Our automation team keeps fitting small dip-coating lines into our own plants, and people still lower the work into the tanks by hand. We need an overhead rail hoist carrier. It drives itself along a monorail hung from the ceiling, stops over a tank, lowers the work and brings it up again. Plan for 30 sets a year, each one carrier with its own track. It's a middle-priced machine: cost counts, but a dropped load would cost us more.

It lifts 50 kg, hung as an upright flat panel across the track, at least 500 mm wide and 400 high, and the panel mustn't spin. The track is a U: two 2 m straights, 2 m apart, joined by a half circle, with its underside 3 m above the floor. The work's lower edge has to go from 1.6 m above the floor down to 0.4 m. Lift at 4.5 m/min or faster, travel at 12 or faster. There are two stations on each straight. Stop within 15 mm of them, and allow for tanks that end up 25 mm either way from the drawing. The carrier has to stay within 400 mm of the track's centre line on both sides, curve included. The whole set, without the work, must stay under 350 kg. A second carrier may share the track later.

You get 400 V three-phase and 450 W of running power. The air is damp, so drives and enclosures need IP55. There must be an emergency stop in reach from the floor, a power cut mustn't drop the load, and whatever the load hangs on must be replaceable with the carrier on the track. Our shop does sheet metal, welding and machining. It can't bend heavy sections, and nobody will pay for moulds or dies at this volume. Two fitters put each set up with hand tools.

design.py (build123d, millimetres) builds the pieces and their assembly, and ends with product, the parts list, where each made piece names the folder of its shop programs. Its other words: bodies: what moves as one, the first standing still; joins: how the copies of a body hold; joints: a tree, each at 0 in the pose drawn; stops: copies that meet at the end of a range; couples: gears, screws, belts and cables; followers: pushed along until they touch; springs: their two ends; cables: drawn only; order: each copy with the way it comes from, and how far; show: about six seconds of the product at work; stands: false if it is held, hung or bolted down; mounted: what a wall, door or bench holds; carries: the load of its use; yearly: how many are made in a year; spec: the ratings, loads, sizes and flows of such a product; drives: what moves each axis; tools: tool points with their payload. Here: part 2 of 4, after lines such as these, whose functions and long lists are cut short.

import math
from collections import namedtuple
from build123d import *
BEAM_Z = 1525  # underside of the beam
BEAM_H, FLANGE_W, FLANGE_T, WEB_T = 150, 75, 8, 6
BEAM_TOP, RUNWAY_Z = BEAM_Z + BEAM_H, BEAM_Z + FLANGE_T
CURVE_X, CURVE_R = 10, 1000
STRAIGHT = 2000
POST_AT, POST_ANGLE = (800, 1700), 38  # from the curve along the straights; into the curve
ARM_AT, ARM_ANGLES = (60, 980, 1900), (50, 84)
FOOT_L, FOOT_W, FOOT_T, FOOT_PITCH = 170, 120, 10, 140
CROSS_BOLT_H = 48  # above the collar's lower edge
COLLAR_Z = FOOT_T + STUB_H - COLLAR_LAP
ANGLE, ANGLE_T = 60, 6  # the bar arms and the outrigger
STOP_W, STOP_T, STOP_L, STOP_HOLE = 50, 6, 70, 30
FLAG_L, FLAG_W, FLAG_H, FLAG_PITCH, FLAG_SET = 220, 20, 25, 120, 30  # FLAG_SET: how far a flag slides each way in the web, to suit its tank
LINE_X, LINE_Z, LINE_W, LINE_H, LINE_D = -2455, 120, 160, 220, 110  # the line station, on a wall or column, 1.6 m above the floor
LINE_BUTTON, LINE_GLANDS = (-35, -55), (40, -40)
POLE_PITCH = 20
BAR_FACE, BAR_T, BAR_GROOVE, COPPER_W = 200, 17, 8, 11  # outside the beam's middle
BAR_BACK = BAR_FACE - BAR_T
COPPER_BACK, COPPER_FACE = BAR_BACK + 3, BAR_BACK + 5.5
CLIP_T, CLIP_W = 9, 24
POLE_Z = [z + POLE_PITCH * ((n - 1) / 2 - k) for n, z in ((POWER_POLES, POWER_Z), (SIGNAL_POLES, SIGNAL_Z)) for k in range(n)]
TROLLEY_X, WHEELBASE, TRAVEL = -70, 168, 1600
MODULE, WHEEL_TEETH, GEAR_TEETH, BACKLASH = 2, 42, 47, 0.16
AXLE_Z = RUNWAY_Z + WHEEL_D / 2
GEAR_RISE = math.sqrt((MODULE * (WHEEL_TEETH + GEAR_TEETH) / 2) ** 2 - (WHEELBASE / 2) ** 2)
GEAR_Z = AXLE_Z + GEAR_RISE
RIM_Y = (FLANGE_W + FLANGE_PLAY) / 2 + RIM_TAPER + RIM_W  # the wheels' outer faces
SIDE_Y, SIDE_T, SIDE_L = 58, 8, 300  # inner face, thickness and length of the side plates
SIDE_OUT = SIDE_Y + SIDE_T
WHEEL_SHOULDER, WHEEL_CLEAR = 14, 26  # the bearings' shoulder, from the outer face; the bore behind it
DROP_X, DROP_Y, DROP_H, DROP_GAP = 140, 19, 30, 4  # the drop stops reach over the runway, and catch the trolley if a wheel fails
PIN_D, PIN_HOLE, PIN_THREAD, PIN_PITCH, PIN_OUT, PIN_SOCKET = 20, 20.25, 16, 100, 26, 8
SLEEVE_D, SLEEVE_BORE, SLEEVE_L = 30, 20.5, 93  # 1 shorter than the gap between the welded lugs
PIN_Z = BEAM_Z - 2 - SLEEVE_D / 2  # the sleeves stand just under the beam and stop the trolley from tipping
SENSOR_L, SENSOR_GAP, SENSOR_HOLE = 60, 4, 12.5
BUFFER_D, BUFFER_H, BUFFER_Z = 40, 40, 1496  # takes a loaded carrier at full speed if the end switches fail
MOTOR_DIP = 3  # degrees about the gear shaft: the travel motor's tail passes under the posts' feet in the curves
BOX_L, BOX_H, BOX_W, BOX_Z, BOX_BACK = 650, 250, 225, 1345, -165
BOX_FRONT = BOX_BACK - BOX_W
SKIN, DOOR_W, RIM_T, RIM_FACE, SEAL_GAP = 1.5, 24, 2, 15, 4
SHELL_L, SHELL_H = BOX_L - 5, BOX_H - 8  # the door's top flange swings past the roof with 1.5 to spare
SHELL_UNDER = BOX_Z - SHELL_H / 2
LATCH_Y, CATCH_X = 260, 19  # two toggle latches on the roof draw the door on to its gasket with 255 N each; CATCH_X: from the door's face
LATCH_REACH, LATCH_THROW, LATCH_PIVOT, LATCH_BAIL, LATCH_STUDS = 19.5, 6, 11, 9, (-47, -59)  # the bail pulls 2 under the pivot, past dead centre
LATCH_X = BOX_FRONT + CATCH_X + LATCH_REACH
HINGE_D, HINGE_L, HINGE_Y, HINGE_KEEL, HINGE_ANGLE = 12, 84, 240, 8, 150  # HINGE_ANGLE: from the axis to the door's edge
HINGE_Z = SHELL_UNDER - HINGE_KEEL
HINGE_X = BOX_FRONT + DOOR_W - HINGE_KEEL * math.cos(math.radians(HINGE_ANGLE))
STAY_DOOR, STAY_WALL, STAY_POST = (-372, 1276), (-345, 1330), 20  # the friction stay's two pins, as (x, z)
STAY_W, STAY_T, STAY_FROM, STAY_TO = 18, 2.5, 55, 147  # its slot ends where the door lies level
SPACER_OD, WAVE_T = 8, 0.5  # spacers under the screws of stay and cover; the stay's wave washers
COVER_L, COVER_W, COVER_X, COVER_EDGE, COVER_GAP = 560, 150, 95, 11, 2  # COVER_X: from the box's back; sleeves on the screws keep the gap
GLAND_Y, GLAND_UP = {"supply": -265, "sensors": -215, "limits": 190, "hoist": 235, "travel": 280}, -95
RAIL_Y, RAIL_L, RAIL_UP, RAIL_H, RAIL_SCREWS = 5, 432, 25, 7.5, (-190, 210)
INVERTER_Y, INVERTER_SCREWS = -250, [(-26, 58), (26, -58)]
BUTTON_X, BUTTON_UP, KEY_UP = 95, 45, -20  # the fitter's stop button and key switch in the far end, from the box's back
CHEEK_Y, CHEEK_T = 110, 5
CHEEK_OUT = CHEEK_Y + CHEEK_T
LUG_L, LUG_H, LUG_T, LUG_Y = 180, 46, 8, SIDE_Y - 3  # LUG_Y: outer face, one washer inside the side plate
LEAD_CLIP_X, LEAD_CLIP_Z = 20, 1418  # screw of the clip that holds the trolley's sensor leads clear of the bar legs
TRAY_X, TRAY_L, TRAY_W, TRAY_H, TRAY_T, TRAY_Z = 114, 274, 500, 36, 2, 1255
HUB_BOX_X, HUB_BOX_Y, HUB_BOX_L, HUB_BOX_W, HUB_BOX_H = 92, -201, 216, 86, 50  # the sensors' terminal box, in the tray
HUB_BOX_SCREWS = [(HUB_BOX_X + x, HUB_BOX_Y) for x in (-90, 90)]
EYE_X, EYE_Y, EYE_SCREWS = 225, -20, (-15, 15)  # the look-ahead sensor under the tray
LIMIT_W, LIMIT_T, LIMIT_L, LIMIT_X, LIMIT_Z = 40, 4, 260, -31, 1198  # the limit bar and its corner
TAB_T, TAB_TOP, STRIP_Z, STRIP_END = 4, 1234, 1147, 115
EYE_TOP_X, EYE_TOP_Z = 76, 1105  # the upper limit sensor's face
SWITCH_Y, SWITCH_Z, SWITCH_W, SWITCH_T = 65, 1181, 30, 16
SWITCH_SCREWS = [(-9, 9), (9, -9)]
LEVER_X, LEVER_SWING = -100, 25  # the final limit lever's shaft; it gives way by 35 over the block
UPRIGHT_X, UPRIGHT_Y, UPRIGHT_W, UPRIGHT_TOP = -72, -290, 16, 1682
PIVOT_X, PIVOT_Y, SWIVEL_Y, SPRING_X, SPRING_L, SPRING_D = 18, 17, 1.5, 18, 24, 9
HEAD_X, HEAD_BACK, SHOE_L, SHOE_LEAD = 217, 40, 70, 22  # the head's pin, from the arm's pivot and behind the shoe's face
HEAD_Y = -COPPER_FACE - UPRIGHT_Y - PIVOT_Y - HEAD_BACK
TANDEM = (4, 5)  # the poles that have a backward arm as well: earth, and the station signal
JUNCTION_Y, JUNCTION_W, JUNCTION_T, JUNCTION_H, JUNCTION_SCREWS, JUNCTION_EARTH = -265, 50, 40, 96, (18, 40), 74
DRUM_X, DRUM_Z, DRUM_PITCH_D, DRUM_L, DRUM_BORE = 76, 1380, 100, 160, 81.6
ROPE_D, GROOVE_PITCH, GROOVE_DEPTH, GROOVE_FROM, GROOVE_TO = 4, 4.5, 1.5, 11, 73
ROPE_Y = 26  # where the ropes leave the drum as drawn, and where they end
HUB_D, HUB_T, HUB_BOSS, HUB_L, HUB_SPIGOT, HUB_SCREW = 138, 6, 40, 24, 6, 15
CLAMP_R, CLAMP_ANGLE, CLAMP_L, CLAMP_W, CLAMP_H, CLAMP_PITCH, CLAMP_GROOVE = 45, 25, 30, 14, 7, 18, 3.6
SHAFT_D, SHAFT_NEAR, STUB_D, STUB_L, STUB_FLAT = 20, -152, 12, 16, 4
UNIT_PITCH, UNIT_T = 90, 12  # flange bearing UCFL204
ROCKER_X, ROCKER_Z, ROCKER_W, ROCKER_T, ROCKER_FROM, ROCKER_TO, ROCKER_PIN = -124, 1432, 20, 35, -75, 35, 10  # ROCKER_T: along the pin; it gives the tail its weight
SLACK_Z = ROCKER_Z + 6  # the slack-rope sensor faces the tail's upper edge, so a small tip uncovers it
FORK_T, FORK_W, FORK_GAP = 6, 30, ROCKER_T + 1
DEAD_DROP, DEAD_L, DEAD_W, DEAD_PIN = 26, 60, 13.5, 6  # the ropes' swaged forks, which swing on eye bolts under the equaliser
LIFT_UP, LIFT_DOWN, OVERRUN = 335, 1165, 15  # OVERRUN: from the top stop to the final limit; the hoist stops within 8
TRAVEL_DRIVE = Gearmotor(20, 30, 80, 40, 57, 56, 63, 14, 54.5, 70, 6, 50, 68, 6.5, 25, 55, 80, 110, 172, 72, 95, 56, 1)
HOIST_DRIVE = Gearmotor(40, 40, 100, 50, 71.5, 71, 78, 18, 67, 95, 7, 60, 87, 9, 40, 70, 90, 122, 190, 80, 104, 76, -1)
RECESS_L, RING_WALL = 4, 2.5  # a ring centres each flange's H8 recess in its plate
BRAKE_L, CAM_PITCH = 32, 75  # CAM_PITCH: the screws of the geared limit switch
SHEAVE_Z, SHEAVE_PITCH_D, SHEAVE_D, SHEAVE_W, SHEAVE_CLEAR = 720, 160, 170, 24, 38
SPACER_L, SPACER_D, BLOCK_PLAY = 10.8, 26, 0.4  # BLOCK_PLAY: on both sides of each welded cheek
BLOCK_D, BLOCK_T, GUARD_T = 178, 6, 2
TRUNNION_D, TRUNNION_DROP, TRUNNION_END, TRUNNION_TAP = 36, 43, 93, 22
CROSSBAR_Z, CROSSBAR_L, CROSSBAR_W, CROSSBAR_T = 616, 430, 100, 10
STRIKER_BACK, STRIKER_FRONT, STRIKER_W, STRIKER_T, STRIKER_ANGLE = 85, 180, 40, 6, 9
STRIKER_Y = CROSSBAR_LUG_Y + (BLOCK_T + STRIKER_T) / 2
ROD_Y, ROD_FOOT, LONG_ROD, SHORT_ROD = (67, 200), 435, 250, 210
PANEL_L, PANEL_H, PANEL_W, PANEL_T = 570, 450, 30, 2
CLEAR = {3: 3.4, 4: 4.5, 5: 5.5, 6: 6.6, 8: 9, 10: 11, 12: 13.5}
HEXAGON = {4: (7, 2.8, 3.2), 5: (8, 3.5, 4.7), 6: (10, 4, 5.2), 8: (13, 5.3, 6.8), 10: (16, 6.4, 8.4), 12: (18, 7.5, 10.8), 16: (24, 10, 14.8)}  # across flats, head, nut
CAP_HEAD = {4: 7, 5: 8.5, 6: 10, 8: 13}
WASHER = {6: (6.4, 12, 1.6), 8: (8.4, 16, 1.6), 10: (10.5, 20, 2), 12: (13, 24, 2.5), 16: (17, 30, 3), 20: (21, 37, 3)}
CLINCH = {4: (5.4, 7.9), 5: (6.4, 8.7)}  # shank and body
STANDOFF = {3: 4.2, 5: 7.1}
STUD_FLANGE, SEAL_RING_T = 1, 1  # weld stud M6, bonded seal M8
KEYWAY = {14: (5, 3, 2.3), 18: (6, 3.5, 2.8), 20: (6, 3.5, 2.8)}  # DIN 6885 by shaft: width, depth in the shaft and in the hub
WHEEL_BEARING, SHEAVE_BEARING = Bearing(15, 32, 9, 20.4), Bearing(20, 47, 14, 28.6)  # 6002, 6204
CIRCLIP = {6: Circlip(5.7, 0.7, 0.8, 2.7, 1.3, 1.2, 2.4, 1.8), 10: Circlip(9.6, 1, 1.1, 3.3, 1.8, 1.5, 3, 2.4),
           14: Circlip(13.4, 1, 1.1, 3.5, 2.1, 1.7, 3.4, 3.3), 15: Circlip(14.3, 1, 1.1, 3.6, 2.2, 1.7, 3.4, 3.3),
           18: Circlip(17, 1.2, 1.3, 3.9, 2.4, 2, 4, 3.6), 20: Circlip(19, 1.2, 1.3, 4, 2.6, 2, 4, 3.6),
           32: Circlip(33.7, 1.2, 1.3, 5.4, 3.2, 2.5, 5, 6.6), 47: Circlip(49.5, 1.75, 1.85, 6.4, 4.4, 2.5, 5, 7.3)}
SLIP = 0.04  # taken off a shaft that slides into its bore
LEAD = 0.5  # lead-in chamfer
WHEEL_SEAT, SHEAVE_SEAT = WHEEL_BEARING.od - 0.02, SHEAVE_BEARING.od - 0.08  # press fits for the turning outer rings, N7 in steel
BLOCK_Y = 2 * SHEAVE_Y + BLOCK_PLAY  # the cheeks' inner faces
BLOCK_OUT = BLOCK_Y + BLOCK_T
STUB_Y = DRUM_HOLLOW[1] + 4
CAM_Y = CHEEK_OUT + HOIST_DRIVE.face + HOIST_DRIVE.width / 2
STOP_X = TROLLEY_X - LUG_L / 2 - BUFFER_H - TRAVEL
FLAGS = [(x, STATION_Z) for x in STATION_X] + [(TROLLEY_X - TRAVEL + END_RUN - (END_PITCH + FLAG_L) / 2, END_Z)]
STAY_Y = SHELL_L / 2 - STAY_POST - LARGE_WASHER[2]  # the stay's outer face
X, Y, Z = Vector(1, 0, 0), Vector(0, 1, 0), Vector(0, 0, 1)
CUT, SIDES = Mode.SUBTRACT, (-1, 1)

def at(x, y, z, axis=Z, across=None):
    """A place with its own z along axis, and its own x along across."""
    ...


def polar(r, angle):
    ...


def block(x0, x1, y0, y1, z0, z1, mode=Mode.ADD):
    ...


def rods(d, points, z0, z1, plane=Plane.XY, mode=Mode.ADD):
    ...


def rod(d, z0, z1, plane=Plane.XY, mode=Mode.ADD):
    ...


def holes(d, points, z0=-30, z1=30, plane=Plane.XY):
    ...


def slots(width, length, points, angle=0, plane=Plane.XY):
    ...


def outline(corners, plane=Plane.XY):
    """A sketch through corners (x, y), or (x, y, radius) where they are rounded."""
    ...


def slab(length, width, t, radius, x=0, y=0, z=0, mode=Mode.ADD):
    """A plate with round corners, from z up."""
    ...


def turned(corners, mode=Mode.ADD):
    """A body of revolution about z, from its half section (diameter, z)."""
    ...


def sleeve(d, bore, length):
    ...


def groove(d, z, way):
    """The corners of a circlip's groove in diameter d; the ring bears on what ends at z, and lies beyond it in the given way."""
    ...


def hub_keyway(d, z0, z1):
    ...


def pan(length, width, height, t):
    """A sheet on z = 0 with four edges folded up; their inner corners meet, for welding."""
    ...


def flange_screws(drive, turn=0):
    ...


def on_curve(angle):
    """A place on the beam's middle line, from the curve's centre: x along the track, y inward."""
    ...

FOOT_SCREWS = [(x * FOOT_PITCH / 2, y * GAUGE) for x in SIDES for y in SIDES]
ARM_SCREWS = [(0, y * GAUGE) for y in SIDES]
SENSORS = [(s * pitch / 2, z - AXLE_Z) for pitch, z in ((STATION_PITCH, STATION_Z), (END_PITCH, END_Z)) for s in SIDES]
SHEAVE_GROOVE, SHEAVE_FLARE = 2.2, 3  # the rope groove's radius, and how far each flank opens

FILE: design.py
def make_sheave():
    bore, w, seat = SHEAVE_SEAT, SHEAVE_W / 2, SHEAVE_BEARING.w / 2
    root = SHEAVE_PITCH_D - ROPE_D
    with BuildPart() as sheave:
        turned([(SHEAVE_CLEAR, -w), (SHEAVE_D - 2, -w), (SHEAVE_D, 1 - w), (SHEAVE_D, -SHEAVE_GROOVE - SHEAVE_FLARE), (root + 2 * SHEAVE_GROOVE, -SHEAVE_GROOVE), (root + 2 * SHEAVE_GROOVE, SHEAVE_GROOVE), (SHEAVE_D, SHEAVE_GROOVE + SHEAVE_FLARE),
                (SHEAVE_D, w - 1), (SHEAVE_D - 2, w), (bore + 2 * LEAD, w), (bore, w - LEAD), *groove(bore, seat, 1)[::-1], (bore, -seat), (SHEAVE_CLEAR, -seat)])
        Torus(root / 2 + SHEAVE_GROOVE, SHEAVE_GROOVE, mode=CUT)
    return sheave.part


def make_sheave_axle():
    d, end = SHEAVE_BEARING.bore - SLIP / 2, BLOCK_OUT + 4
    half = [*groove(d, BLOCK_OUT + BLOCK_PLAY, 1), (d, end - LEAD), (d - 2 * LEAD, end), (0, end)]
    with BuildPart() as axle:
        turned([(d, -z) for d, z in reversed(half)] + half)
    return axle.part


def make_sheave_spacer():
    with BuildPart() as ring:
        sleeve(SPACER_D, SLEEVE_BORE, SPACER_L)
    return ring.part


def make_trunnion():
    length = TRUNNION_END - BLOCK_OUT
    with BuildPart() as boss:
        turned([(0, 0), (TRUNNION_D, 0), (TRUNNION_D, length - 1), (TRUNNION_D - 2, length), (12, length), (12, length - TRUNNION_TAP), (10.2, length - TRUNNION_TAP), (10.2, length - TRUNNION_TAP - 6), (0, length - TRUNNION_TAP - 9)])
    return boss.part


def make_crossbar():
    right = [(15, -CROSSBAR_L / 2, 8), (CROSSBAR_W / 2, -110, 30), (CROSSBAR_W / 2, 110, 30), (15, CROSSBAR_L / 2, 8)]
    with BuildPart() as bar:
        extrude(outline(right + [(-x, y, r) for x, y, r in reversed(right)]), CROSSBAR_T, dir=Z)
        holes(CLEAR[8], [(0, s * y) for s in SIDES for y in ROD_Y])
    return bar.part


def make_crossbar_lug():
    low, half = CROSSBAR_Z + CROSSBAR_T - SHEAVE_Z + TRUNNION_DROP, CROSSBAR_W / 2 - 6
    with BuildPart() as lug:
        extrude(outline([(-half, low), (half, low), (half, low + 8), (0, 48, 22), (-half, low + 8)]), BLOCK_T, dir=Z)
        holes(CLEAR[12], [(0, 0)])
    return lug.part


def make_striker_arm():
    with BuildPart() as arm:
        slab(STRIKER_BACK + STRIKER_FRONT, STRIKER_W, STRIKER_T, 4, (STRIKER_FRONT - STRIKER_BACK) / 2)
        holes(CLEAR[12], [(0, 0)])
    return arm.part


def make_work_panel():
    with BuildPart() as panel:
        pan(PANEL_L, PANEL_H, PANEL_W, PANEL_T)
        holes(CLEAR[8], [(PANEL_W / 2, s * y) for s in SIDES for y in ROD_Y], 0, PANEL_H, Plane.ZX)
    return panel.part


# ---------------------------------------------------------------- Standard parts

def hexagon(flats, z0, z1, mode=Mode.ADD):
    extrude(outline([polar(flats / math.sqrt(3), 60 * k) for k in range(6)], Plane.XY.offset(z0)), z1 - z0, dir=Z, mode=mode)


def bevelled_hexagon(flats, height):
    hexagon(flats, 0, height)
    turned([(0, 0), (flats, 0), (1.2 * flats, 0.08 * flats), (1.2 * flats, height - 0.08 * flats), (flats, height), (0, height)], Mode.INTERSECT)


def shank(d, length):
    turned([(0, 0), (0, -length), (0.85 * d, -length), (d, 0.075 * d - length), (d, 0)])


def make_bolt(d, length):
    with BuildPart() as bolt:
        bevelled_hexagon(*HEXAGON[d][:2])
        shank(d, length)
    return bolt.part


def make_flange_bolt(length):
    """DIN 6921 M6."""
    with BuildPart() as bolt:
        bevelled_hexagon(10, 6.6)
        turned([(0, 0), (14.2, 0), (14.2, 1.1), (9.8, 2), (0, 2)])
        shank(6, length)
    return bolt.part


def make_eye_bolt():
    """DIN 444 M6 x 50, from the middle of its eye."""
    with BuildPart() as bolt:
        turned([(0, 5), (6, 5), (6, 49.5), (5, 50), (0, 50)])
        rod(14, -3.5, 3.5, Plane.XZ)
        holes(DEAD_PIN + 0.1, [(0, 0)], plane=Plane.XZ)
    return bolt.part


def make_clinch_stud():
    with BuildPart() as stud:
        turned([(0, 0), (4, 0), (4, 9.5), (3.1, 10), (0, 10)])
    return stud.part


def make_cap_screw(d, length):
    with BuildPart() as screw:
        turned([(0, 0), (CAP_HEAD[d], 0), (CAP_HEAD[d], 0.9 * d), (0.9 * CAP_HEAD[d], d), (0, d)])
        hexagon(0.8 * d, 0.45 * d, d, CUT)
        shank(d, length)
    return screw.part


def make_button_screw(d, length):
    head = {3: 5.7, 4: 7.6, 5: 9.5, 6: 10.5}[d]
    with BuildPart() as screw:
        turned([(0, 0), (head, 0), (head, 0.1 * d), (0.8 * head, 0.36 * d), (0.45 * head, 0.55 * d), (0, 0.55 * d)])
        hexagon(0.62 * d, 0.2 * d, d, CUT)
        shank(d, length)
    return screw.part


def make_sunk_screw(d, length):
    with BuildPart() as screw:
        turned([(0, 0), (2.23 * d, 0), (d, -0.615 * d), (0, -0.615 * d)])
        shank(d, length)
        hexagon(0.65 * d, -0.44 * d, 0, CUT)
    return screw.part


def make_set_screw(d, length):
    with BuildPart() as screw:
        shank(d, length)
        hexagon(d / 2, -d / 2, 0, CUT)
    return screw.part


def make_threaded_rod(length):
    with BuildPart() as bar:
        shank(8, length)
    return bar.part


def make_nut(d, thin=False, locking=False):
    flats, _, height = HEXAGON[d]
    with BuildPart() as nut:
        bevelled_hexagon(flats, d / 2 if thin else height)
        if locking:
            turned([(0, height), (0.94 * flats, height), (0.8 * flats, 1.2 * d), (0, 1.2 * d)])
        holes(d, [(0, 0)])
    return nut.part


def make_washer(d):
    return make_ring(*WASHER[d])


def make_ring(bore, outside, length):
    with BuildPart() as ring:
        turned([(bore, 0), (outside, 0), (outside, length), (bore, length)])
    return ring.part


def make_weld_stud():
    with BuildPart() as stud:
        turned([(0, 0), (7.5, 0), (7.5, STUD_FLANGE), (5.3, STUD_FLANGE), (5.3, 2), (6, 2), (6, 11.4), (4.8, 12), (0, 12)])
    return stud.part


RING_TERMINAL_HOLE = 6.4  # hole in the ring
RING_TERMINAL_B = 12  # ring's outer diameter
RING_TERMINAL_T = 0.8  # ring thickness
RING_TERMINAL_F = 11  # from the stud's axis to the sleeve
RING_TERMINAL_H = 10.5  # sleeve length
RING_TERMINAL_BARREL = 4.0  # barrel's outer diameter; its bore is BARREL - 2 T
RING_TERMINAL_BARRELL = 4.8  # barrel length
RING_TERMINAL_SLEEVE = 4.9  # sleeve diameter before crimping


def make_ring_terminal_terminal():
    with BuildPart() as terminal:
        with BuildSketch():
            Circle(RING_TERMINAL_B / 2)
            with Locations((RING_TERMINAL_F / 2 - 0.1, 0)):
                Rectangle(RING_TERMINAL_F - 0.2, 0.85 * RING_TERMINAL_BARREL)  # the neck, which runs into the barrel
            Circle(RING_TERMINAL_HOLE / 2, mode=Mode.SUBTRACT)
        extrude(amount=RING_TERMINAL_T)
        with BuildSketch(Plane.YZ.offset(RING_TERMINAL_F - 0.8)):
            with Locations((0, RING_TERMINAL_BARREL / 2)):
                Circle(RING_TERMINAL_BARREL / 2)
                Circle(RING_TERMINAL_BARREL / 2 - RING_TERMINAL_T, mode=Mode.SUBTRACT)
        extrude(amount=RING_TERMINAL_BARRELL)
    return terminal.part


def make_ring_terminal_sleeve():
    with BuildPart() as sleeve:
        with BuildSketch(Plane.YZ.offset(RING_TERMINAL_F)):
            with Locations((0, RING_TERMINAL_BARREL / 2)):
                Circle(RING_TERMINAL_SLEEVE / 2)
                Circle(RING_TERMINAL_BARREL / 2 + 0.03, mode=Mode.SUBTRACT)
        extrude(amount=RING_TERMINAL_H)
        fillet(sleeve.edges().filter_by(GeomType.CIRCLE).group_by(Axis.X)[-1].sort_by(SortBy.RADIUS)[-1], 0.2)
    return sleeve.part


P_CLIP_D = 10  # diameter of the cable, pipe or hose that it holds
P_CLIP_W = 12  # width of the steel band
P_CLIP_T = 0.8  # thickness of the band
P_CLIP_LINER = 1.5  # thickness of the rubber under the band
P_CLIP_BEND = 1.5  # inner radius of the upper leg's bend
P_CLIP_HOLE = 5.3  # screw hole
P_CLIP_HX = 13  # from the bundle's axis to the screw
P_CLIP_END = 19  # from the bundle's axis to the legs' end
P_CLIP_RUN = 5.3  # straight rubber on the lower leg
P_CLIP_ARC = 285  # how far the rubber goes round the loop
P_CLIP_WIDE = 14.4  # width over the rubber


def make_p_clip_band():
    r, b = P_CLIP_D / 2 + P_CLIP_LINER + P_CLIP_T / 2, P_CLIP_BEND + P_CLIP_T / 2  # to the middle of the band: the loop, the upper leg's bend
    zl, zu = r + P_CLIP_T / 2, 1.5 * P_CLIP_T + 0.2
    fall = math.asin((zl - zu - b) / (r + b))
    xb = (r + b) * math.cos(fall)
    deg = math.degrees(fall)
    with BuildPart() as band:
        with BuildLine(Plane.XZ) as path:
            Line((P_CLIP_END, P_CLIP_T / 2), (0, P_CLIP_T / 2))
            CenterArc((0, zl), r, -90, -270 - deg)
            CenterArc((xb, zu + b), b, 180 - deg, 90 + deg)
            Line((xb, zu), (P_CLIP_END, zu))
        with BuildSketch(Plane(origin=(P_CLIP_END, 0, P_CLIP_T / 2), x_dir=(0, 1, 0), z_dir=(-1, 0, 0))):
            Rectangle(P_CLIP_W, P_CLIP_T)
        sweep(path=path.line)
        with Locations((P_CLIP_HX, 0)):
            Cylinder(P_CLIP_HOLE / 2, 10, mode=Mode.SUBTRACT)
        fillet(band.edges().filter_by(Axis.Z).group_by(Axis.X)[-1], 0.4 * P_CLIP_W)  # the legs' rounded ends
    return band.part


def make_p_clip_liner():
    r = P_CLIP_D / 2 + P_CLIP_LINER  # the band's inside
    zl = r + P_CLIP_T
    with BuildPart() as liner:
        with BuildSketch(Plane.YZ) as channel:  # a channel that grips the band's edges
            with Locations((0, (P_CLIP_T + P_CLIP_LINER - 0.8) / 2)):
                Rectangle(P_CLIP_WIDE, P_CLIP_T + P_CLIP_LINER + 0.8)
            with Locations((0, P_CLIP_T / 2)):
                Rectangle(P_CLIP_W + 0.1, P_CLIP_T + 0.1, mode=Mode.SUBTRACT)
            with Locations((0, -0.5)):
                Rectangle(P_CLIP_W - 4, 1.2, mode=Mode.SUBTRACT)
        extrude(amount=P_CLIP_RUN)
        revolve(channel.sketch, axis=Axis((0, 0, zl), (0, 1, 0)), revolution_arc=P_CLIP_ARC)
        split(bisect_by=Plane.XY)  # the screw presses the lips flat on the face below
    return liner.part


def make_clinch_nut(d):
    neck, body = CLINCH[d]
    with BuildPart() as nut:
        turned([(d, -0.9), (neck, -0.9), (neck, 0), (body, 0), (body, 2), (d, 2)])
    return nut.part


def make_standoff(d, length):
    with BuildPart() as post:
        turned([(d, 0), (STANDOFF[d], 0), (STANDOFF[d], length), (d, length)])
    return post.part


def make_key(d, length):
    width = KEYWAY[d][0]
    with BuildPart() as key:
        with BuildSketch():
            SlotOverall(length, width)
        extrude(amount=width)
    return key.part


def make_inner_ring(bearing):
    with BuildPart() as ring:
        turned([(bearing.bore, 0), (bearing.rim, 0), (bearing.rim, bearing.w), (bearing.bore, bearing.w)])
    return ring.part


def make_outer_ring(bearing):
    seal, bore, w = bearing.od - 0.3 * (bearing.od - bearing.rim), bearing.rim + 0.1, bearing.w
    with BuildPart() as ring:
        turned([(bore, 0.3), (seal, 0.3), (seal, 0), (bearing.od, 0), (bearing.od, w), (seal, w), (seal, w - 0.3), (bore, w - 0.3)])
    return ring.part


def make_shaft_circlip(d):
    clip = CIRCLIP[d]
    inner, across, hanging = clip.groove / 2, (clip.gap + clip.wide) / 2, (Align.CENTER, Align.MAX)
    with BuildPart() as ring:
        with BuildSketch() as flat:
            with Locations((0, 0.2 * clip.b)):
                Circle(inner + 0.8 * clip.b)
            with Locations(*[(s * across, -0.6 * inner) for s in SIDES]):
                Rectangle(clip.wide, inner + clip.lug, align=hanging)
            Circle(inner + clip.lug, mode=Mode.INTERSECT)
            Circle(inner, mode=CUT)
            Rectangle(clip.gap, inner + 2 * clip.lug, align=hanging, mode=CUT)
            fillet(flat.vertices(), 0.15 * clip.b)
        extrude(amount=clip.t)
        holes(clip.hole, [(s * across, -math.sqrt((inner + clip.lug - clip.hole) ** 2 - across**2)) for s in SIDES])
    return ring.part


def make_bore_circlip(d):
    clip = CIRCLIP[d]
    outer = clip.groove / 2
    reach = outer - clip.lug + clip.hole
    turn = math.degrees(math.asin((clip.gap / 2 + clip.hole) / reach))
    with BuildPart() as ring:
        with BuildSketch() as flat:
            Circle(outer + clip.b)
            with Locations((0, -0.2 * clip.b)):
                Circle(outer - 0.8 * clip.b, mode=CUT)
            with Locations(Rot(0, 0, turn) * Pos(-clip.gap / 4, -outer)):
                Rectangle(clip.wide + clip.gap / 2, 2 * clip.lug)
            mirror(about=Plane.YZ)
            Circle(outer, mode=Mode.INTERSECT)
            Rectangle(clip.gap, 2 * outer, align=(Align.CENTER, Align.MAX), mode=CUT)
            fillet(flat.vertices(), 0.2 * clip.b)
        extrude(amount=clip.t)
        holes(clip.hole, [polar(reach, s * turn - 90) for s in SIDES])
    return ring.part


def make_gland():
    with BuildPart() as gland:
        hexagon(19, 0, 3.5)
        turned([(0, -8), (16, -8), (16, 0), (15.2, 0), (15.2, 5.5), (21.2, 5.5), (21.2, 19), (15.2, 25), (0, 25)])
        holes(10, [(0, 0)])
    return gland.part


def make_gland_nut():
    with BuildPart() as nut:
        bevelled_hexagon(22, 5)
        holes(16, [(0, 0)])
    return nut.part


def make_grommet():
    with BuildPart() as grommet:
        turned([(8, 2, 0.4), (16, 2, 0.8), (16, 0, 0.8), (12, 0), (12, -TRAY_T), (16, -TRAY_T, 0.8), (16, -TRAY_T - 2, 0.8), (8, -TRAY_T - 2, 0.4)])
    return grommet.part


# ---------------------------------------------------------------- Conductor bars and collectors

def along_track(corners):
    """A section (outside the beam's middle, z), run round the whole track from the curve's centre."""
    near, far = [outline([(s * (CURVE_R + c[0]), *c[1:]) for c in corners], Plane.YZ) for s in SIDES]
    revolve(near, Axis.Z, 180)
    extrude(near, STRAIGHT, dir=-X)
    extrude(far, STRAIGHT, dir=-X)


def make_bar_cover(poles):
    half, g, c = poles * POLE_PITCH / 2, BAR_GROOVE / 2, COPPER_W / 2
    face = [corner for k in range(poles) for z in [(k + 0.5) * POLE_PITCH - half]
            for corner in ((BAR_FACE, z - g - 1.5), (BAR_FACE - 1.5, z - g), (COPPER_FACE, z - g), (COPPER_FACE, z - c), (COPPER_BACK, z - c),
                           (COPPER_BACK, z + c), (COPPER_FACE, z + c), (COPPER_FACE, z + g), (BAR_FACE - 1.5, z + g), (BAR_FACE, z + g + 1.5))]
    with BuildPart() as cover:
        along_track([(BAR_BACK, half), (BAR_BACK, -half), (BAR_FACE, -half), *face, (BAR_FACE, half)])
    return cover.part


def make_copper():
    c = COPPER_W / 2
    with BuildPart() as strip:
        along_track([(COPPER_BACK, -c), (COPPER_FACE, -c), (COPPER_FACE, c), (COPPER_BACK, c)])
    return strip.part


def make_bar_end(poles, thick, length):
    """A cap that is pushed over the bar's end; the long ones hold the terminals of the feed."""
    wide, tight, lap = poles * POLE_PITCH, BAR_T - 0.06, 20
    with BuildPart() as cap:
        slab(thick, wide + 8, lap + length, 3, z=-lap)
        block(-tight / 2, tight / 2, -wide / 2, wide / 2, -lap, 0, CUT)
        if length > lap:
            rod(24, length, length + 20)  # gland for the works' cable
            rod(13, length, length + 20, mode=CUT)
    return cap.part


def make_bar_hanger(poles):
    """From its back: y up, z outward. Its barbs snap over the bar's edges."""
    half, back, face = poles * POLE_PITCH / 2, CLIP_T - 0.06, CLIP_T + BAR_T + 0.02
    jaw = [(half + 2.5, 0), (half + 2.5, face + 2.5), (half + 0.5, face + 2.5), (half - 0.7, face), (half, face), (half, back)]
    with BuildPart() as hanger:
        extrude(outline(jaw + [(-y, z) for y, z in reversed(jaw)], Plane.YZ), CLIP_W / 2, both=True)
        holes(6, [(0, 0)], 0, CLIP_T)
    return hanger.part


def make_collector_base():
    """From the upright's middle: it lies behind the bar, with a headed pin for a swivel and a spring seat to each side."""
    w, wall, seat, reach = UPRIGHT_W / 2, UPRIGHT_W / 2 + 2.5, PIVOT_Y - 7 - SPRING_L, PIVOT_X + SPRING_X + 7
    wing = [(w, w), (w, seat - 3), (reach, seat - 3), (reach, seat), (wall, seat), (wall, SWIVEL_Y - 4), (PIVOT_X + 7, SWIVEL_Y - 4), (PIVOT_X + 7, SWIVEL_Y), (wall, SWIVEL_Y), (wall, w + 3), (7, w + 3), (7, w + 12)]
    pins = [(0, s * PIVOT_X) for s in SIDES]
    with BuildPart() as base:
        extrude(outline(wing + [(-x, y) for x, y in reversed(wing)]), 9, both=True)
        rods(5, pins, SWIVEL_Y, SWIVEL_Y + 5, Plane.ZX)
        rods(8, pins, SWIVEL_Y + 5, SWIVEL_Y + 7, Plane.ZX)
        rods(5.5, [(0, s * (PIVOT_X + SPRING_X)) for s in SIDES], seat, seat + 3, Plane.ZX)
        holes(5, [(0, 0)], w, w + 11, Plane.ZX)
    return base.part


def make_collector_swivel():
    """From the arm's pivot: a fork that turns on the base's pin, so that the shoe floats up and down with its groove."""
    back = SWIVEL_Y - PIVOT_Y + 0.1
    with BuildPart() as fork:
        block(-7, 7, back, 0, -9, 9)
        rod(14, -9, 9)
        block(-8, 8, -8, 8, -6, 6, CUT)
        rod(5, -6, 6)
        rod(5.1, back, -8, Plane.ZX, CUT)
        rod(8.2, back + 4.85, -8, Plane.ZX, CUT)
    return fork.part


def shoe_section(mode):
    """From the head's pin, with the foot by which the head keeps it."""
    block(-SHOE_L / 2, SHOE_L / 2, HEAD_BACK - 24, HEAD_BACK, -2.5, 2.5, mode)
    block(-SHOE_L / 2, SHOE_L / 2, HEAD_BACK - 27, HEAD_BACK - 24, -4, 4, mode)


def make_collector_arm():
    knee, eyes = SPRING_X + 9, [(0, 0), (HEAD_X, HEAD_Y)]
    window = [(x, HEAD_Y * (x - knee) / (HEAD_X - knee)) for x in (knee + 13, HEAD_X - 30)]
    with BuildPart() as arm:
        extrude(outline([(0, -7), (knee + 3, -7), (HEAD_X, HEAD_Y - 6.5), (HEAD_X, HEAD_Y + 6.5), (knee - 3, 7), (0, 7)]), 5.8, both=True)
        rods(14, eyes, -5.8, 5.8)
        extrude(outline([(x, y - 2) for x, y in window] + [(x, y + 2) for x, y in reversed(window)]), 6, both=True, mode=CUT)
        rods(5, [(0, SPRING_X)], -10, -7, Plane.ZX)
        holes(5.1, eyes)
    return arm.part


def make_collector_head():
    """From its pin, about which it turns to lay the shoe flat on the copper."""
    with BuildPart() as head:
        slab(SHOE_L + 10, 13, 16, 3, 0, HEAD_BACK - 25.5, -8)
        for z in (-8, 6):
            slab(16, 20, 2, 7, 0, 2, z)
        rod(5, -6, 6)
        rods(9, [(0, SHOE_LEAD)], 2, 9, Plane.ZX)  # the lead's entry
        shoe_section(CUT)
    return head.part


def make_collector_shoe():
    with BuildPart() as shoe:
        shoe_section(Mode.ADD)
        chamfer(shoe.edges().filter_by(Axis.Z).group_by(Axis.Y)[-1], 3)
    return shoe.part


def shoe_swing():
    """How far a forward arm has swung in to follow the bar into the curve, and how far its head has turned on it."""
    dx, dy = CURVE_X - UPRIGHT_X - PIVOT_X, CURVE_R - UPRIGHT_Y - PIVOT_Y
    centre, arm, apart = math.hypot(dx, dy), math.hypot(HEAD_X, HEAD_Y), CURVE_R + COPPER_FACE + HEAD_BACK
    line = math.degrees(math.atan2(dy, dx) - math.acos((centre**2 + arm**2 - apart**2) / (2 * centre * arm)))
    (x, y), swing = polar(arm, line), line - math.degrees(math.atan2(HEAD_Y, HEAD_X))
    return swing, math.degrees(math.atan2(x - dx, dy - y)) - swing


def make_collector_spring(length):
    with BuildPart() as spring:
        turned([(SPRING_D - 2.8, 0), (SPRING_D, 0), (SPRING_D, length), (SPRING_D - 2.8, length)])
    return spring.part


def make_junction_box():
    """From its top corner edge in the outrigger: x along the track, z up."""
    with BuildPart() as box:
        slab(JUNCTION_T, JUNCTION_W, JUNCTION_H - 2, 4, JUNCTION_T / 2, 0, -JUNCTION_H)
        rods(15, [(JUNCTION_T / 2, 0)], -JUNCTION_H - 12, -JUNCTION_H)
        rods(24, [(0, -36)], JUNCTION_T, JUNCTION_T + 10, Plane.YZ)
        rods(12, [(-JUNCTION_EARTH, JUNCTION_T / 2)], 0, JUNCTION_W / 2 + 8, Plane.ZX)  # for the frame's earth wire
        holes(5, [(0, ANGLE_T - down) for down in JUNCTION_SCREWS], 0, 12, Plane.YZ)
    return box.part


# ---------------------------------------------------------------- Gearmotors

def worm_axis(drive):
    """The motor's place on its reducer; its shaft points to +z."""
    return at(drive.reach, drive.offset, drive.face, -X, Z)


def make_reducer_case(drive):
    """From the output flange's face: the output along z, the motor towards +x."""
    low, high, worm = drive.face - drive.width / 2, drive.face + drive.width / 2, Plane(worm_axis(drive))
    with BuildPart() as case:
        slab(drive.length, drive.under + drive.over, drive.width, 9, 0, (drive.over - drive.under) / 2, low)
        for x in (-0.3, -0.1, 0.1, 0.3):  # cooling ribs
            for y, s in ((drive.over, -1), (-drive.under, 1)):
                block((x - 0.07) * drive.length, (x + 0.07) * drive.length, y, y + 4 * s, low + 5, high - 5, CUT)
        slab(drive.flange, drive.flange, drive.thick, 8)
        rod(0.68 * drive.flange, 0, low)
        rod(drive.recess, 0, RECESS_L, mode=CUT)
        rod(drive.neck, 0, 7, worm)
        rod(46, 0, drive.reach + drive.length / 2 + 2, worm)
        rod(drive.bore + 7, 0, low, mode=CUT)
        rod(drive.bore + 11.1, drive.face - drive.hollow / 2 - 1, high, mode=CUT)
        rod(2 * drive.offset - 12, drive.face - 12, drive.face + 12, mode=CUT)
        rod(18, 0, drive.reach + drive.length / 2 - 6, worm, CUT)
        holes(drive.hole, flange_screws(drive), 0, drive.thick)
        if drive is HOIST_DRIVE:
            holes(6, [(0, s * CAM_PITCH / 2) for s in SIDES], high - 10, high)
    return case.part


def make_worm_wheel(drive):
    with BuildPart() as wheel:
        rod(drive.bore + 11, drive.face - drive.hollow / 2, drive.face + drive.hollow / 2)
        rod(2 * drive.offset - 16, drive.face - 9, drive.face + 9)
        rod(drive.bore, 0, 2 * drive.face, mode=CUT)
        hub_keyway(drive.bore, 0, 2 * drive.face)
    return wheel.part


def motor_stations(drive):
    """Along the motor, from its flange: where the fins begin and end, and the cowl's end."""
    return -0.19 * drive.fins - 10, 0.4 * drive.fins - drive.motor, -drive.motor - BRAKE_L


def terminal_entry(drive):
    """Where the cable enters the terminal box."""
    return Vector(drive.entry * (drive.box / 2 + 14), (drive.high + drive.fins / 2) / 2 - 4, motor_stations(drive)[0] - 0.62 * drive.box)


def make_motor_housing(drive):
    front, back, _ = motor_stations(drive)
    entry = terminal_entry(drive)
    with BuildPart() as housing:
        with BuildSketch(Plane.XY.offset(back)):
            Circle(0.44 * drive.fins)
            with PolarLocations(0.45 * drive.fins, 30):
                Rectangle(0.1 * drive.fins, 2.2)
        extrude(amount=front - back)
        rod(0.96 * drive.fins, front - 0.12 * drive.fins, front)
        rod(drive.neck, front, 0)
        block(-drive.box / 2, drive.box / 2, 0.4 * drive.fins, drive.high - 8, entry.Z - drive.box / 2, entry.Z + drive.box / 2)
        block(-drive.box / 2 - 2, drive.box / 2 + 2, drive.high - 8, drive.high, entry.Z - drive.box / 2 - 2, entry.Z + drive.box / 2 + 2)
        rods(19, [(entry.Y, entry.Z)], 0, entry.X, Plane.YZ)
        rod(12.1, back, 0, mode=CUT)
        rod(0.45 * drive.fins + 1, back + 14, front - 8, mode=CUT)  # the stator's bore
    return housing.part


def make_motor_rotor(drive):
    """Worm, rotor, brake disc and fan on one shaft."""
    front, back, end = motor_stations(drive)
    with BuildPart() as rotor:
        rod(12, end + 10, drive.reach + drive.length / 2 - 8)
        rod(15, drive.reach - 16, drive.reach + 16)
        rod(0.45 * drive.fins, back + 20, front - 14)
        rod(drive.brake - 18, back - 5.6, back - 0.1)
        rod(24, end + 10, end + 28)
        with Locations((0, 0, end + 19)):
            with PolarLocations(0.22 * drive.fins, 7):
                Box(0.3 * drive.fins, 3, 18)
    return rotor.part


def make_motor_brake(drive):
    back = motor_stations(drive)[1]
    with BuildPart() as brake:
        rod(drive.brake, back - 9.7, back - 5.7)  # armature plate
        rod(drive.brake, back - BRAKE_L, back - 10)  # coil and springs
        rods(7, [polar(drive.brake / 2 - 4.5, 90 + 120 * k) for k in range(3)], back - BRAKE_L - 4, back)
        rod(18, back - BRAKE_L, back, mode=CUT)
    return brake.part


def make_motor_cowl(drive):
    _, back, end = motor_stations(drive)
    d = drive.fins
    with BuildPart() as cowl:
        turned([(0, end), (d, end, 6), (d, back), (d - 4, back), (d - 4, end + 2, 4), (0, end + 2)])
        with BuildSketch(Plane.XY.offset(end)):
            for k in (0.36, 0.29, 0.22, 0.15):
                Circle(d * (k + 0.02))
                Circle(d * (k - 0.02), mode=CUT)
            with PolarLocations(0, 3):
                Rectangle(d, 4, mode=CUT)
        extrude(amount=2, mode=CUT)  # air grille
    return cowl.part


UNIT_L, UNIT_W, UNIT_HUB, UNIT_MIDDLE, UNIT_SEAT = 113, 60, 25.5, 15, 47  # UCFL204
INSERT_W, INSERT_RIM, INSERT_FROM, INSERT_TO = 17, 28.2, 2.3, 33.3
GRUB_SEATS = [Rot(0, 0, turn) * at(SHAFT_D / 2, 0, INSERT_TO - 4.8, X) for turn in (120, 240)]


def make_bearing_housing():
    bolts = [(s * UNIT_PITCH / 2, 0) for s in SIDES]
    nipple = Plane(Pos(0, 0, (UNIT_T + UNIT_HUB) / 2 + 1) * Rot(0, 0, -50) * Rot(0, 90, 0))
    with BuildPart() as housing:
        with BuildSketch():
            Circle(UNIT_W / 2)
            with Locations(*bolts):
                Circle((UNIT_L - UNIT_PITCH) / 2)
            make_hull()
        extrude(amount=UNIT_T)
        fillet(housing.edges().group_by(Axis.Z)[-1], 1.5)
        turned([(0, UNIT_T), (UNIT_W - 4, UNIT_T), (0.92 * UNIT_W, UNIT_HUB), (0, UNIT_HUB)])
        rod(7, 0, UNIT_W / 2 + 4, nipple)
        rod(4.4, 0, UNIT_W / 2 + 8, nipple)
        with Locations((0, 0, UNIT_MIDDLE)):
            Sphere(UNIT_SEAT / 2 + 0.05, mode=CUT)
        block(-UNIT_SEAT / 2 - 0.05, UNIT_SEAT / 2 + 0.05, -INSERT_W / 2 - 0.3, INSERT_W / 2 + 0.3, 0, UNIT_MIDDLE, CUT)  # the insert goes in here, on edge
        rod(0.86 * UNIT_W, 0, 0.35 * UNIT_T, mode=CUT)
        holes(12, bolts)
    return housing.part


def make_insert_outer_ring():
    low, high, seal = UNIT_MIDDLE - INSERT_W / 2, UNIT_MIDDLE + INSERT_W / 2, 0.4 * INSERT_RIM + 0.6 * UNIT_SEAT
    with BuildPart() as ring:
        with Locations((0, 0, UNIT_MIDDLE)):
            Sphere(UNIT_SEAT / 2)
        rod(2 * UNIT_SEAT, low, high, mode=Mode.INTERSECT)
        rod(INSERT_RIM + 0.1, low, high, mode=CUT)
        for z in (low, high):
            rod(seal, z - 1.2, z + 1.2, mode=CUT)
    return ring.part


def make_insert_inner_ring():
    with BuildPart() as ring:
        rod(INSERT_RIM, INSERT_FROM, INSERT_TO)
        chamfer(ring.edges().filter_by(GeomType.CIRCLE), 0.6)
        rod(SHAFT_D, 0, INSERT_TO, mode=CUT)
        for seat in GRUB_SEATS:
            rod(6, -2, 6, Plane(seat), CUT)
    return ring.part


CAM_ENTRY = Vector(-52, 0, 60)


def make_cam_switch_case():
    """Geared limit switch, from its flange on the reducer."""
    with BuildPart() as case:
        slab(50, CAM_PITCH + 16, 5, 10)
        rod(46, 0, 28)
        slab(80, 58, 64, 8, z=28)
        rods(15, [(0, CAM_ENTRY.Z)], CAM_ENTRY.X, 0, Plane.YZ)
        rod(34, 0, 10, mode=CUT)
        rod(22.1, 0, 33, mode=CUT)
        rod(28.1, 32.95, 40.05, mode=CUT)
        holes(CLEAR[6], [(0, s * CAM_PITCH / 2) for s in SIDES], 0, 5)
    return case.part


def make_cam_switch_shaft():
    with BuildPart() as shaft:
        rod(22, 10, 33)
        rod(28, 33, 40)
        rod(STUB_D, 10, STUB_Y + STUB_L - CAM_Y, mode=CUT)
        block(STUB_FLAT + 0.05, 7, -5, 5, 10.5, 25)
    return shaft.part


# ---------------------------------------------------------------- Other bought units

def make_buffer_stud():
    with BuildPart() as stud:
        rod(BUFFER_D, 0, 2)
        shank(8, 12)
    return stud.part


def make_buffer_rubber():
    with BuildPart() as rubber:
        turned([(0, 2), (BUFFER_D, 2), (BUFFER_D, BUFFER_H, 3), (0, BUFFER_H)])
    return rubber.part


def make_rope_terminal():
    """Swaged fork, from its pin; the rope leaves towards -z."""
    w = DEAD_W / 2
    with BuildPart() as terminal:
        rod(14, -w, w, Plane.XZ)
        block(-7, 7, -w, w, -12, 0)
        turned([(0, -12), (13, -12), (7.5, -22), (7.5, -DEAD_L), (ROPE_D + 0.2, -DEAD_L), (ROPE_D + 0.2, -40), (0, -40)])
        block(-8, 8, 3 - w, w - 3, -8.5, 8, CUT)
        holes(DEAD_PIN + 0.1, [(0, 0)], plane=Plane.XZ)
    return terminal.part


def make_terminal_pin():
    with BuildPart() as pin:
        turned([(0, -2), (10, -2), (10, 0), (DEAD_PIN, 0), *groove(DEAD_PIN, DEAD_W + 0.2, 1), (DEAD_PIN, 15.5), (DEAD_PIN - 1, 16), (0, 16)])
    return pin.part


def make_sensor():
    """M12 x 1 barrel, its face on z = 0."""
    with BuildPart() as sensor:
        turned([(0, 0), (10.5, 0), (12, 1), (12, SENSOR_L - 8), (10, SENSOR_L - 8), (10, SENSOR_L - 3), (6, SENSOR_L), (0, SENSOR_L)])
    return sensor.part


def make_look_ahead_sensor():
    with BuildPart() as sensor:
        block(-25, 25, -10, 10, -16, 0)
        rods(12, [(0, -8)], 25, 26, Plane.YZ)  # lens
        holes(4, [(x, 0) for x in EYE_SCREWS], -9, 0)
    return sensor.part


def make_final_limit_body():
    """From its mounting face: x across the track, y up. Its head holds the lever's shaft and return spring."""
    shaft = [(0, LEVER_X - LIMIT_X)]
    with BuildPart() as body:
        slab(SWITCH_W, SWITCH_W, SWITCH_T, 3, z=-SWITCH_T)
        rod(17, LEVER_X - LIMIT_X - 10, -SWITCH_T)
        rods(12, shaft, BLOCK_OUT + 4.2 - SWITCH_Y, 0, Plane.YZ)
        rod(8, 0, 8)
        holes(6.1, shaft, -SWITCH_W, 0, Plane.YZ)
        holes(4.3, SWITCH_SCREWS)
    return body.part

def make_final_limit_lever():
    low = SHEAVE_Z + BLOCK_D / 2 + LIFT_UP + OVERRUN - SWITCH_Z  # the block's far cheek lifts it when the top stop fails
    shaft, web = LEVER_X - LIMIT_X, BLOCK_OUT + 2 - SWITCH_Y  # it swings up beside the switch tab
    with BuildPart() as lever:
        block(BLOCK_Y - 4 - SWITCH_Y, web + 2, low, low + 2, shaft - 46, shaft + 115)
        extrude(outline([(low, shaft - 14), (8, shaft - 7, 5), (8, shaft + 7, 5), (low + 6, shaft + 16), (low + 6, shaft + 115), (low, shaft + 115)], Plane.YZ.offset(web)), 2, dir=X)
        rods(6, [(0, shaft)], web, -1, Plane.YZ)
    return lever.part


HUB_TOP_PORTS = [(x - HUB_BOX_L / 2, y) for x, y in ((14, 28), (14, 6), (14, -16), (36, 28), (58, 28), (80, 28))]
HUB_SIDE_PORTS = (8, 165, 185)  # x of the entries in its inner side
HUB_PORT_Z = 38


def make_sensor_box():
    with BuildPart() as box:
        slab(HUB_BOX_L, HUB_BOX_W, HUB_BOX_H, 4)
        rods(12, HUB_TOP_PORTS, HUB_BOX_H, HUB_BOX_H + 6)
        rods(12, [(HUB_PORT_Z, x - HUB_BOX_X) for x in HUB_SIDE_PORTS], 0, HUB_BOX_W / 2 + 4, Plane.ZX)
        holes(4, [(x - HUB_BOX_X, 0) for x, _ in HUB_BOX_SCREWS], 0, 9)
    return box.part


def hinge_keel(z0, z1):
    """The welding edge of a teardrop hinge, on +x."""
    extrude(outline([(3.5, -4.8), (HINGE_KEEL, -1), (HINGE_KEEL, 1), (3.5, 4.8)], Plane.XY.offset(z0)), z1 - z0, dir=Z)


def make_hinge_pin_half():
    with BuildPart() as half:
        turned([(0, -HINGE_L / 2), (HINGE_D, -HINGE_L / 2, 4), (HINGE_D, 0), (6, 0), (6, 20), (5, 21), (0, 21)])
        hinge_keel(5 - HINGE_L / 2, 0)
    return half.part


def make_hinge_socket_half():
    with BuildPart() as half:
        turned([(6.1, 0), (HINGE_D, 0), (HINGE_D, HINGE_L / 2, 4), (0, HINGE_L / 2), (0, 24), (6.1, 24)])
        hinge_keel(0, HINGE_L / 2 - 5)
    return half.part


def make_latch_base():
    """From under the lever's pivot, x towards the door; the slots in its foot set the gasket's squeeze."""
    with BuildPart() as base:
        extrude(outline([(4, 0), (4, LATCH_PIVOT + 4, 3), (-3, LATCH_PIVOT + 4, 3), (-40, 5), (-40, 0)], Plane.XZ), 5.3, both=True)
        block(-41, 5, -4.3, 4.3, 1, 20, CUT)
        slab(30, 16, 1, 3, sum(LATCH_STUDS) / 2)
        rods(3, [(0, LATCH_PIVOT)], -7, 7, Plane.XZ)
        slots(4.3, 9, [(x, 0) for x in LATCH_STUDS])
    return base.part


def make_latch_lever():
    top, low = LATCH_PIVOT + 5.5, LATCH_BAIL - 3.5
    with BuildPart() as lever:
        extrude(outline([(5.5, top, 4), (-38, top), (-38, top - 2), (-LATCH_THROW - 3, low), (5.5, low, 4)], Plane.XZ), 6.5, both=True)
        block(-40, 6, -5.5, 5.5, 0, top - 1, CUT)
        block(0, 6, -5.5, 5.5, 0, top, CUT)
        holes(3.1, [(0, LATCH_PIVOT)], plane=Plane.XZ)
        holes(2.6, [(-LATCH_THROW, LATCH_BAIL)], plane=Plane.XZ)
    return lever.part


def make_latch_bail():
    half = [(-LATCH_THROW, 5.5), (-LATCH_THROW, 8.75), (LATCH_REACH + 1.25, 8.75)]
    with BuildPart() as bail:
        with BuildLine(Plane.XY.offset(LATCH_BAIL)) as path:
            FilletPolyline(*half, *[(x, -y) for x, y in reversed(half)], radius=1.8)
        with BuildSketch(Plane((*half[0], LATCH_BAIL), X, Y)) as wire:
            Circle(1.25)
        sweep(wire.sketch, path.line)
    return bail.part


def make_latch_catch():
    """On the door's top; the bail bears on x = 0."""
    with BuildPart() as catch:
        slab(14, 20, 2, 2, 5)
        extrude(outline([(-2, 0), (0, 0), (0, 6.5), (1.5, 7.5), (1.5, 9.5), (-2, 8, 1.5)], Plane.XZ), 5, both=True)
    return catch.part


def make_din_rail():
    """EN 60715, 35 x 7.5."""
    half = [(13.5, 0), (13.5, RAIL_H - 1), (17.5, RAIL_H - 1), (17.5, RAIL_H), (12.5, RAIL_H), (12.5, 1)]
    with BuildPart() as rail:
        extrude(outline(half + [(-y, z) for y, z in reversed(half)], Plane.YZ), RAIL_L / 2, both=True)
        holes(CLEAR[4], [(RAIL_Y - y, 0) for y in RAIL_SCREWS])
    return rail.part


def make_device(device, toggle=False):
    """A device for the 35 mm rail, from the rail's face: its foot snaps behind both edges."""
    _, w, h, d, poles = device
    step = 0.7 * d
    half = [(17.5, 0), (17.5, -1), (16.8, -1), (17.5, -3), (19.5, -3), (19.5, 0), (h / 2, 0), (h / 2, step), (h / 4, step), (h / 4, d)]
    screws = [(w * ((k + 0.5) / poles - 0.5), s * 3 * h / 8) for k in range(poles) for s in SIDES]
    with BuildPart() as case:
        extrude(outline(half + [(-y, z) for y, z in reversed(half)], Plane.YZ), w / 2, both=True)
        holes(min(6.5, 0.7 * w / poles), screws, step - 4, step)
        if toggle:
            block(4 - w / 2, w / 2 - 4, 2, 9, d, d + 8)
        else:
            block(5 - w / 2, w / 2 - 5, -h / 8, h / 8, d - 1, d, CUT)
    return case.part


INVERTER_H, INVERTER_D = 108, 125


def make_inverter():
    with BuildPart() as case:
        slab(68, INVERTER_H + 20, 3, 3)
        block(-34, 34, -INVERTER_H / 2, INVERTER_H / 2, 3, INVERTER_D)
        for k in range(-3, 4):
            block(8 * k - 2.5, 8 * k + 2.5, -INVERTER_H / 2, INVERTER_H / 2, 6, 34, CUT)  # heat sink
        block(-24, 24, 5, 45, INVERTER_D, INVERTER_D + 4)  # keypad
        holes(CLEAR[4], INVERTER_SCREWS, 0, 3)
    return case.part


def make_stop_button():
    with BuildPart() as button:
        turned([(0, -13), (22, -13), (22, 0), (29.5, 0), (29.5, 11), (18, 11), (18, 20), (40, 20), (40, 39, 9.5), (0, 39)])
    return button.part


def make_key_switch():
    with BuildPart() as head:
        turned([(0, -13), (22, -13), (22, 0), (29.5, 0), (29.5, 9, 1.5), (19, 9), (19, 10.5), (0, 10.5)])
        block(-1, 1, -4, 4, 2, 10.5, CUT)  # the key stays with the fitter
    return head.part


def make_line_station():
    """From the wall: y up."""
    with BuildPart() as case:
        slab(LINE_W, LINE_H, LINE_D - 20, 6)
        slab(LINE_W + 3, LINE_H + 3, 20, 7, z=LINE_D - 20)  # lid
        slab(64, 64, 6, 4, 0, 50, LINE_D)  # isolator, for a padlock
        slab(52, 12, 22, 5, 0, 50, LINE_D + 6)
        rods(29.5, [(-LINE_BUTTON[0], LINE_BUTTON[1])], LINE_D, LINE_D + 11)  # start button
        rods(24, [(LINE_D / 2, x) for x in (*LINE_GLANDS, 0)], LINE_H / 2, LINE_H / 2 + 22, Plane.ZX)  # the middle gland takes the building's supply
        holes(22, [LINE_BUTTON], LINE_D - 13, LINE_D)
    return case.part


def make_stop_contacts():
    with BuildPart() as contacts:
        rod(29, -SKIN - 6, -SKIN)
        slab(29.5, 29.5, 13, 2, z=-19)
        block(-10, 10, -19, 19, -47, -19)
        holes(22, [(0, 0)], -13.5, 0)
    return contacts.part


# ---------------------------------------------------------------- Places

def station(s=0, angle=None, far=False):
    """A place under the beam's middle, at z = 0: x along the track, y inward."""
    if angle is not None:
        return Pos(CURVE_X, CURVE_R) * on_curve(angle)
    return Pos(CURVE_X - s, 2 * CURVE_R) * Rot(0, 0, 180) if far else Pos(CURVE_X - s, 0)


def stations(distances, angles):
    return [station(s, far=far) for far in (False, True) for s in distances] + [station(angle=a) for angle in angles for a in (angle, 180 - angle)]


def heading(angle):
    """A direction in the upright plane along the track."""
    x, z = polar(1, angle)
    return Vector(x, 0, z)


def meshed(side):
    """The way a gear wheel's first tooth points, when the drive gear's points along +x."""
    line = math.degrees(math.atan2(-GEAR_RISE, side * WHEELBASE / 2))
    return heading(line + 180 + line * GEAR_TEETH / WHEEL_TEETH + 180 / WHEEL_TEETH)


def way(place, direction=Z):
    return list(Plane(place).from_local_coords(direction) - place.position)


STRAIGHTS = [Pos(CURVE_X, y) for y in (0, 2 * CURVE_R)]
CURVES = [Pos(CURVE_X, CURVE_R) * Rot(0, 0, a) for a in (0, 90)]
POSTS = [p * Pos(0, 0, BEAM_TOP) for p in stations(POST_AT, [POST_ANGLE])]
ARMS = stations(ARM_AT, ARM_ANGLES)
FLAG_SEATS = [at(x, CURVE_R + s * (CURVE_R + WEB_T / 2), z, s * Y) for s in SIDES for x, z in FLAGS]
BAR_ENDS = [(CURVE_X - STRAIGHT, CURVE_R + s * (CURVE_R + BAR_FACE - BAR_T / 2)) for s in SIDES]
LINE = at(LINE_X, BAR_ENDS[1][1], LINE_Z, X)
CROSS_BOLTS = [p * at(0, 0, COLLAR_Z + CROSS_BOLT_H, X) for p in POSTS]
WHEELS = [at(TROLLEY_X + x * WHEELBASE / 2, y * RIM_Y, AXLE_Z, -y * Y, meshed(x) if y > 0 else X) for y in SIDES for x in SIDES]
WHEEL_BEARINGS = [w * Pos(0, 0, WHEEL_SHOULDER + k * WHEEL_BEARING.w) for w in WHEELS for k in range(2)]
AXLE_ENDS = [at(w.position.X, math.copysign(SIDE_OUT, w.position.Y), AXLE_Z, math.copysign(1, w.position.Y) * Y) for w in WHEELS]
DROP_STOPS = [at(TROLLEY_X + x * DROP_X, y * SIDE_Y, RUNWAY_Z + DROP_GAP, -y * X, -y * Y) for y in SIDES for x in SIDES]
PIN_X = [TROLLEY_X + s * PIN_PITCH / 2 for s in SIDES]
PIN_ENDS = [at(x, s * SIDE_OUT, PIN_Z, s * Y) for s in SIDES for x in PIN_X]
BUFFERS = [at(TROLLEY_X + s * LUG_L / 2, 0, BUFFER_Z, s * X) for s in SIDES]
GEAR_SHAFT = at(TROLLEY_X, RIM_Y, GEAR_Z, Y)
TRAVEL_CASE, HOIST_CASE = at(TROLLEY_X, SIDE_OUT, GEAR_Z, Y, heading(180 + MOTOR_DIP)), at(DRUM_X, CHEEK_OUT, DRUM_Z, Y, Z)
TRAVEL_MOTOR = TRAVEL_CASE * worm_axis(TRAVEL_DRIVE) * Rot(0, 0, -90)
HOIST_MOTOR = HOIST_CASE * worm_axis(HOIST_DRIVE) * Rot(0, 0, 180)
DRUM_SHAFT = at(DRUM_X, 0, DRUM_Z, Y, -Z)
HUBS = [at(DRUM_X, s * DRUM_L / 2, DRUM_Z, s * Y, -Z) for s in SIDES]
CLAMPS = [h * Rot(0, 0, 180 + s * CLAMP_ANGLE) * Pos(CLAMP_R, 0, HUB_T) for h in HUBS for s in SIDES]
UNIT = at(DRUM_X, -CHEEK_OUT, DRUM_Z, -Y, Z)
CAM_SWITCH = at(DRUM_X, CAM_Y, DRUM_Z, Y, Z)
ROCKER = Pos(ROCKER_X, 0, ROCKER_Z)
ROCKER_HEAD = at(ROCKER_X + FORK_GAP / 2 + FORK_T, 0, ROCKER_Z, -X)
TERMINAL_SEATS = [ROCKER * Pos(0, s * ROPE_Y, ROCKER_W / 2) for s in SIDES]
DEAD_EYES = [ROCKER * Pos(0, s * ROPE_Y, -DEAD_DROP) for s in SIDES]
DEAD_SPAN = Vector(0, 0, SHEAVE_Z) - Vector(ROCKER_X, 0, ROCKER_Z - DEAD_DROP)
DEAD_LEAN = DEAD_SPAN.get_angle(-Z) - math.degrees(math.asin(SHEAVE_PITCH_D / 2 / DEAD_SPAN.length))  # each fork lies in line with its fall
DEAD_FORKS = [p * Rot(0, -DEAD_LEAN, 0) for p in DEAD_EYES]
DEAD_PINS = [p * at(0, s * DEAD_W / 2, 0, -s * Y) for p, s in zip(DEAD_EYES, SIDES)]
SWITCH = at(LIMIT_X, SWITCH_Y, SWITCH_Z, X)
# Each barrel sensor: its face, and how far behind that the plate that holds it begins and ends
SENSOR_FACE = WEB_T / 2 + FLAG_H + SENSOR_GAP
BARRELS = [*[(at(TROLLEY_X + x, -SENSOR_FACE, AXLE_Z + z, -Y), SIDE_Y - SENSOR_FACE, SIDE_OUT - SENSOR_FACE) for x, z in SENSORS],
           (at(ROCKER_X, ROCKER_FROM - SENSOR_GAP, SLACK_Z, -Y), CHEEK_Y + ROCKER_FROM - SENSOR_GAP, CHEEK_OUT + ROCKER_FROM - SENSOR_GAP),
           (at(EYE_TOP_X, -STRIKER_Y, EYE_TOP_Z), STRIP_Z - EYE_TOP_Z, STRIP_Z + TAB_T - EYE_TOP_Z)]
BOX = at(BOX_BACK, 0, BOX_Z, -X, -Y)
DOOR = at(BOX_FRONT, 0, BOX_Z, X)
LATCHES = [at(LATCH_X, s * LATCH_Y, SHELL_UNDER + SHELL_H, Z, -X) for s in SIDES]
STAY_PINS = [at(x, STAY_Y, z, -Y, Vector(STAY_WALL[0] - STAY_DOOR[0], 0, STAY_WALL[1] - STAY_DOOR[1])) for x, z in (STAY_DOOR, STAY_WALL)]
STAY_HEADS = [p * Pos(0, 0, STAY_T + WAVE_T) for p in STAY_PINS]
COVER = Pos(BOX_BACK - COVER_X, 0, SHELL_UNDER)
HINGES = [at(HINGE_X, s * HINGE_Y, HINGE_Z, Y, Z) for s in SIDES]
BUTTON, KEY_SWITCH = [at(BOX_BACK - BUTTON_X, SHELL_L / 2, BOX_Z + up, Y) for up in (BUTTON_UP, KEY_UP)]
GLANDS = [at(BOX_BACK, y, BOX_Z + GLAND_UP, X) for y in GLAND_Y.values()]
LEAD_CLIP = at(LEAD_CLIP_X - P_CLIP_HX, -CHEEK_OUT, LEAD_CLIP_Z, -Y)
# Earth studs on the beam, on the box's floor, in its door and on the frame; each wire leaves along x
EARTHS = [at(CURVE_X - STRAIGHT + 30, 2 * CURVE_R, BEAM_TOP, Z, Y), at(BOX_BACK - COVER_X, 300, SHELL_UNDER + SKIN, Z, -Y), at(BOX_FRONT + SKIN, 150, BOX_Z - 75, X, Y),
          at(-22, -CHEEK_OUT, 1445, -Y, -Z)]
EYELETS = [p * Pos(0, 0, STUD_FLANGE + WASHER[6][2]) for p in EARTHS]
STOP_SEATS = [at(STOP_X - STOP_HOLE, y + v, BEAM_Z - STOP_T, -Z) for y in (0, 2 * CURVE_R) for _, v in ARM_SCREWS]
FOOT_SEATS = [p * Pos(x, y, FOOT_T) for p in POSTS for x, y in FOOT_SCREWS]
TRAVEL_NUTS, HOIST_NUTS = [[case * Pos(x, y, drive.thick) for x, y in flange_screws(drive)] for case, drive in ((TRAVEL_CASE, TRAVEL_DRIVE), (HOIST_CASE, HOIST_DRIVE))]
HOIST_SEATS = [HOIST_CASE * at(x, y, -CHEEK_T, -Z) for x, y in flange_screws(HOIST_DRIVE)]
ON_WASHER = Pos(0, 0, WASHER[8][2])
POLES = [Pos(UPRIGHT_X, UPRIGHT_Y, z) for z in POLE_Z]
# Each collector: its base, the way it points, and how far its arm and its head have turned
COLLECTORS = [(k, 1, shoe_swing()) for k in range(len(POLES))] + [(k, -1, (0, 0)) for k in TANDEM]
SWIVELS = [POLES[k] * Pos(s * PIVOT_X, PIVOT_Y) * Rot(0, 90 - 90 * s, 0) for k, s, _ in COLLECTORS]
PIVOTS = [p * Rot(0, 0, swing) for p, (_, _, (swing, _)) in zip(SWIVELS, COLLECTORS)]
HEADS = [p * Pos(HEAD_X, HEAD_Y) * Rot(0, 0, turn) for p, (_, _, (_, turn)) in zip(PIVOTS, COLLECTORS)]
